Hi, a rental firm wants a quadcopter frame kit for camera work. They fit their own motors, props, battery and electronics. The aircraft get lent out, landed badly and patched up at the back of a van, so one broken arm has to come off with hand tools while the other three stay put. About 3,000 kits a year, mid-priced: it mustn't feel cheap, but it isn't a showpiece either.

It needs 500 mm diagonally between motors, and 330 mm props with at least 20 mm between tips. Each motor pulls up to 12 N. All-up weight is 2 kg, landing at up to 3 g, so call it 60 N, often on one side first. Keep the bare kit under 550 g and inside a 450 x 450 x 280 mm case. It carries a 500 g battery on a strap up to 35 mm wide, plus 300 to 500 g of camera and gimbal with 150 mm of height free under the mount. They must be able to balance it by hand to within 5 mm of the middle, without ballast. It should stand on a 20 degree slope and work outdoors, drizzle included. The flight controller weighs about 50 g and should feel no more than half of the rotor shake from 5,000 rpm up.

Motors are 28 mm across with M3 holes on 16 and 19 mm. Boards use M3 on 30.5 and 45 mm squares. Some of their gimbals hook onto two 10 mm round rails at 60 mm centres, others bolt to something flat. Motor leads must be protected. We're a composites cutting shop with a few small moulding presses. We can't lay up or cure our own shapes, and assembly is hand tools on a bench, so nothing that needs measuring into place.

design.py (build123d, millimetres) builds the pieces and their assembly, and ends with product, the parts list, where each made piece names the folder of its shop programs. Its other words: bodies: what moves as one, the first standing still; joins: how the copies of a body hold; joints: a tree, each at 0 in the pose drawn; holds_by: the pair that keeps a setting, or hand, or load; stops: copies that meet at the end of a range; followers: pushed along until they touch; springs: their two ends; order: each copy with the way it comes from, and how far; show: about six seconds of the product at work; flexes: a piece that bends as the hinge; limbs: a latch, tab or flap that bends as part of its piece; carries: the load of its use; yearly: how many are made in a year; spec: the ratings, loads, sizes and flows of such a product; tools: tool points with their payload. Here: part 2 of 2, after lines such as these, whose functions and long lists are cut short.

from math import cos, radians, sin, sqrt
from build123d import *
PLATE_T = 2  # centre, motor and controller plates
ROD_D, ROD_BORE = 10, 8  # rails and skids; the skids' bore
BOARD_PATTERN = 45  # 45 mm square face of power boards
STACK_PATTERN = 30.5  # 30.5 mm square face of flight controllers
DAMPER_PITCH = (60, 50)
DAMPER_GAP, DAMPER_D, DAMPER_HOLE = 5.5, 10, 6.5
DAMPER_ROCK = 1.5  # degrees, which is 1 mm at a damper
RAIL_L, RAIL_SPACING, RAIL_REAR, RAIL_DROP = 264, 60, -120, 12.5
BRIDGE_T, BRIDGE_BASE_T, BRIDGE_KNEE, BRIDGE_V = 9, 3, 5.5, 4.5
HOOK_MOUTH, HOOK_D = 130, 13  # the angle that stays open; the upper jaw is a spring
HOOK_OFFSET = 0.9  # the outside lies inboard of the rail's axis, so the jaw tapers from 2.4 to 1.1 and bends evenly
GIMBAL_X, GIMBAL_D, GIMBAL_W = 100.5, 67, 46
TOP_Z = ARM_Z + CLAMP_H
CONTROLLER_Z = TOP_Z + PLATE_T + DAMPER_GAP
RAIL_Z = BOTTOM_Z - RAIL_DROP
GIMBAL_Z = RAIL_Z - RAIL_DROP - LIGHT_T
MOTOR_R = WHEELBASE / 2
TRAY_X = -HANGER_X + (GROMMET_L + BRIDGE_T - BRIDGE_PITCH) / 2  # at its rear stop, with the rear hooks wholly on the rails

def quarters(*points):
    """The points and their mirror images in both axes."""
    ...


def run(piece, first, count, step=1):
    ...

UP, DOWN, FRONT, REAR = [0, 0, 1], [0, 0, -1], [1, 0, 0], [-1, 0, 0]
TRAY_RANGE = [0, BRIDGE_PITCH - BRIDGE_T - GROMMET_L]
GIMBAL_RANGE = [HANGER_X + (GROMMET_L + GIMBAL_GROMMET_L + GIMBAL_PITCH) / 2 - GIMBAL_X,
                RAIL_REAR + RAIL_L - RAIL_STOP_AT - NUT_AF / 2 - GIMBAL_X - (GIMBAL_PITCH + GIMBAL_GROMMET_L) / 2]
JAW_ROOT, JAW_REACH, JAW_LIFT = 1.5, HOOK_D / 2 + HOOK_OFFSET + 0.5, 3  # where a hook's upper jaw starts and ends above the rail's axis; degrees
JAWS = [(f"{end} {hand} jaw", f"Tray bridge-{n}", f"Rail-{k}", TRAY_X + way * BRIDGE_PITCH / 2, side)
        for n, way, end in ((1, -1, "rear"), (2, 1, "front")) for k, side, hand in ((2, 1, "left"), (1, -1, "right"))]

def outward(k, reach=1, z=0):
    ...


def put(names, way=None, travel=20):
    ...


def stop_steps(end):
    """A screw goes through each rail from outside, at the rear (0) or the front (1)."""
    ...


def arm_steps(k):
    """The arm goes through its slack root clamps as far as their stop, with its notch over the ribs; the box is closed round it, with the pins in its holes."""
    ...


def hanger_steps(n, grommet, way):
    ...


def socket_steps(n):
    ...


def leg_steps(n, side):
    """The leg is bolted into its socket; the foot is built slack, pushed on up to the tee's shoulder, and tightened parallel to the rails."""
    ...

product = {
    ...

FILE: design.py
    "joins": [
        *[[insert, f"Leg socket-{n}", "press"] for n in (1, 2) for insert in run("Flange insert", 4 * n - 3, 4)],
        # Sleeves and caps are stretched on by hand, and are drawn unstretched
        *[[f"{piece}-{n}", f"Skid tube-{(n + 1) // 2}", "press"] for n in range(1, 5) for piece in ("Foam sleeve", "Skid cap")],
        *[[f"Arm bush-{n}", f"Arm tube-{n}", "press"] for n in range(1, 5)],
        *[[grommet, f"Rail hanger-{n}", "snap"] for n, grommet in enumerate(run("Grommet", 1, 4) + run("Gimbal grommet", 1, 4), 1)],
        # The rubber's friction holds the rails. They can be shifted by hand, and drawn out once the stops at one end are undone, which frees the tray
        *[[f"Grommet-{n}", f"Rail-{2 - n % 2}", "press"] for n in range(1, 5)],
        *[[damper, "Top plate-1", "snap"] for damper in run("Damper", 1, 4)],
        ["Damper-1", "Controller plate-1", "snap"],
    ],
    "joints": [
        {"name": "battery slide", "type": "slide", "on": "frame", "moves": "tray", "at": [TRAY_X, 0, RAIL_Z], "axis": FRONT, "range": TRAY_RANGE,
         "holds_by": ["Tray bridge-1", "Rail-1"]},
        {"name": "gimbal slide", "type": "slide", "on": "frame", "moves": "gimbal mount", "at": [GIMBAL_X, 0, RAIL_Z], "axis": FRONT, "range": GIMBAL_RANGE,
         "holds_by": ["Gimbal grommet-1", "Rail-1"]},
        {"name": "isolation", "type": "hinge", "on": "frame", "moves": "controller deck", "at": [-DAMPER_PITCH[0] / 2, -DAMPER_PITCH[1] / 2, CONTROLLER_Z - DAMPER_GAP / 2], "axis": [*DAMPER_PITCH, 0], "range": [-DAMPER_ROCK, DAMPER_ROCK],
         "flexes": "Damper-1"},
    ],
    "limbs": [{"name": name, "of": bridge, "box": [[-BRIDGE_T, side * RAIL_SPACING / 2 - JAW_REACH, JAW_ROOT], [BRIDGE_T, side * RAIL_SPACING / 2 + JAW_REACH, JAW_REACH]],
               "at": [x, side * (RAIL_SPACING - ROD_D / 2 - HOOK_D / 2 - HOOK_OFFSET) / 2, RAIL_Z + JAW_ROOT], "axis": [side, 0, 0], "range": [0, JAW_LIFT]} for name, bridge, _, x, side in JAWS],
    "followers": [{"joint": name, "between": [bridge, gripped], "toward": -1} for name, bridge, gripped, _, _ in JAWS],
    "springs": [{"copy": f"Damper-{n + 1}", "from": ["frame", [x, y, TOP_Z + PLATE_T / 2]], "to": ["controller deck", [x, y, CONTROLLER_Z + PLATE_T / 2]]}
                for n, (x, y) in enumerate(quarters((DAMPER_PITCH[0] / 2, DAMPER_PITCH[1] / 2)))],
    "stops": [
        {"joint": "battery slide", "at": TRAY_RANGE[0], "between": ["Tray bridge-2", "Grommet-1"]},
        {"joint": "battery slide", "at": TRAY_RANGE[1], "between": ["Tray bridge-1", "Grommet-1"]},
        {"joint": "gimbal slide", "at": GIMBAL_RANGE[0], "between": ["Gimbal grommet-1", "Grommet-3"]},
        {"joint": "gimbal slide", "at": GIMBAL_RANGE[1], "between": ["Gimbal grommet-3", "Lock nut-43"]},
    ],
    # The kit alone. The builder screws each motor to its upper plate before closing the box.
    "order": [
        put(["Bottom plate-1"]), *socket_steps(1), *socket_steps(2), put(run("Flange screw", 1, 8), UP, 12),
        *[step for n in range(1, 5) for step in hanger_steps(n, f"Grommet-{n}", DOWN)], put(run("Tapping screw", 1, 8), UP, 10),
        {"group": "tray", "steps": [put(["Battery tray-1"]), put(run("Tray bridge", 1, 2), UP), put(run("Tray screw", 1, 4), DOWN, 10)]},
        put(["@tray"], DOWN, 40), put(run("Rail", 1, 2), FRONT, RAIL_L), *stop_steps(0),
        *[put(run("Stop clamp half", first, 4, 2) + run("Clamp half", first, 4, 2), UP) for first in (1, 2)],
        {"group": "deck", "steps": [put(["Top plate-1"]), put(run("Damper", 1, 4), UP, 10), put(["Controller plate-1"], UP, 10)]},
        put(["@deck"], UP), put(run("Clamp screw", 1, 16), UP, 35), put(run("Lock nut", 1, 16), DOWN, 10),
        *[step for k in range(4) for step in arm_steps(k)],
        *leg_steps(1, 1), *leg_steps(2, -1),
        {"group": "gimbal mount", "steps": [
            put(["Gimbal plate-1"]), *[step for n in range(1, 5) for step in hanger_steps(4 + n, f"Gimbal grommet-{n}", UP)], put(run("Tapping screw", 9, 8), DOWN, 10)]},
        put(["@gimbal mount"], FRONT, 80), *stop_steps(1),
    ],
    # Setting up for flight: battery and gimbal are slid until the frame balances.
    "show": [
        {"move": {"battery slide": 45, "gimbal slide": -22}, "seconds": 1.4},
        {"move": {"battery slide": 20, "gimbal slide": 14}, "seconds": 1.2},
        {"move": {"isolation": -DAMPER_ROCK}, "seconds": 0.2},
        {"move": {"isolation": DAMPER_ROCK}, "seconds": 0.2},
        {"move": {"battery slide": 0, "gimbal slide": 0, "isolation": 0}, "seconds": 1},
    ],
    # No supply rails, drives or cables belong to the kit; the arms' bores and the plates' windows are the ways for the builder's.
    "tools": [{"on": "Gimbal plate-1", "at": [GIMBAL_X, 0, GIMBAL_Z], "payload_kg": 0.5}],
    # A four-cell pack of 500 g, camera and gimbal of 500 g, a flight controller of 50 g.
    "carries": [{"on": ["Battery tray-1"], "newtons": 5}, {"on": ["Gimbal plate-1"], "newtons": 5}, {"on": ["Controller plate-1"], "newtons": 0.5}],
    "spec": {
        "grams": 480,
        "use": "outdoor",
        "mates": [["Controller plate-1", f"holes {STACK_PATTERN}"], ["Bottom plate-1", f"holes {BOARD_PATTERN}"]],
        "loads": [
            *[{"on": f"Motor plate-{2 * k + 2}", "newtons": 12, "way": UP, "at": outward(k, MOTOR_R, TOP_Z + PLATE_T)} for k in range(4)],  # full thrust
            {"on": "Bottom plate-1", "newtons": 60, "way": DOWN},  # an aircraft of 2 kg, set down at 3 g
        ],
    },
}
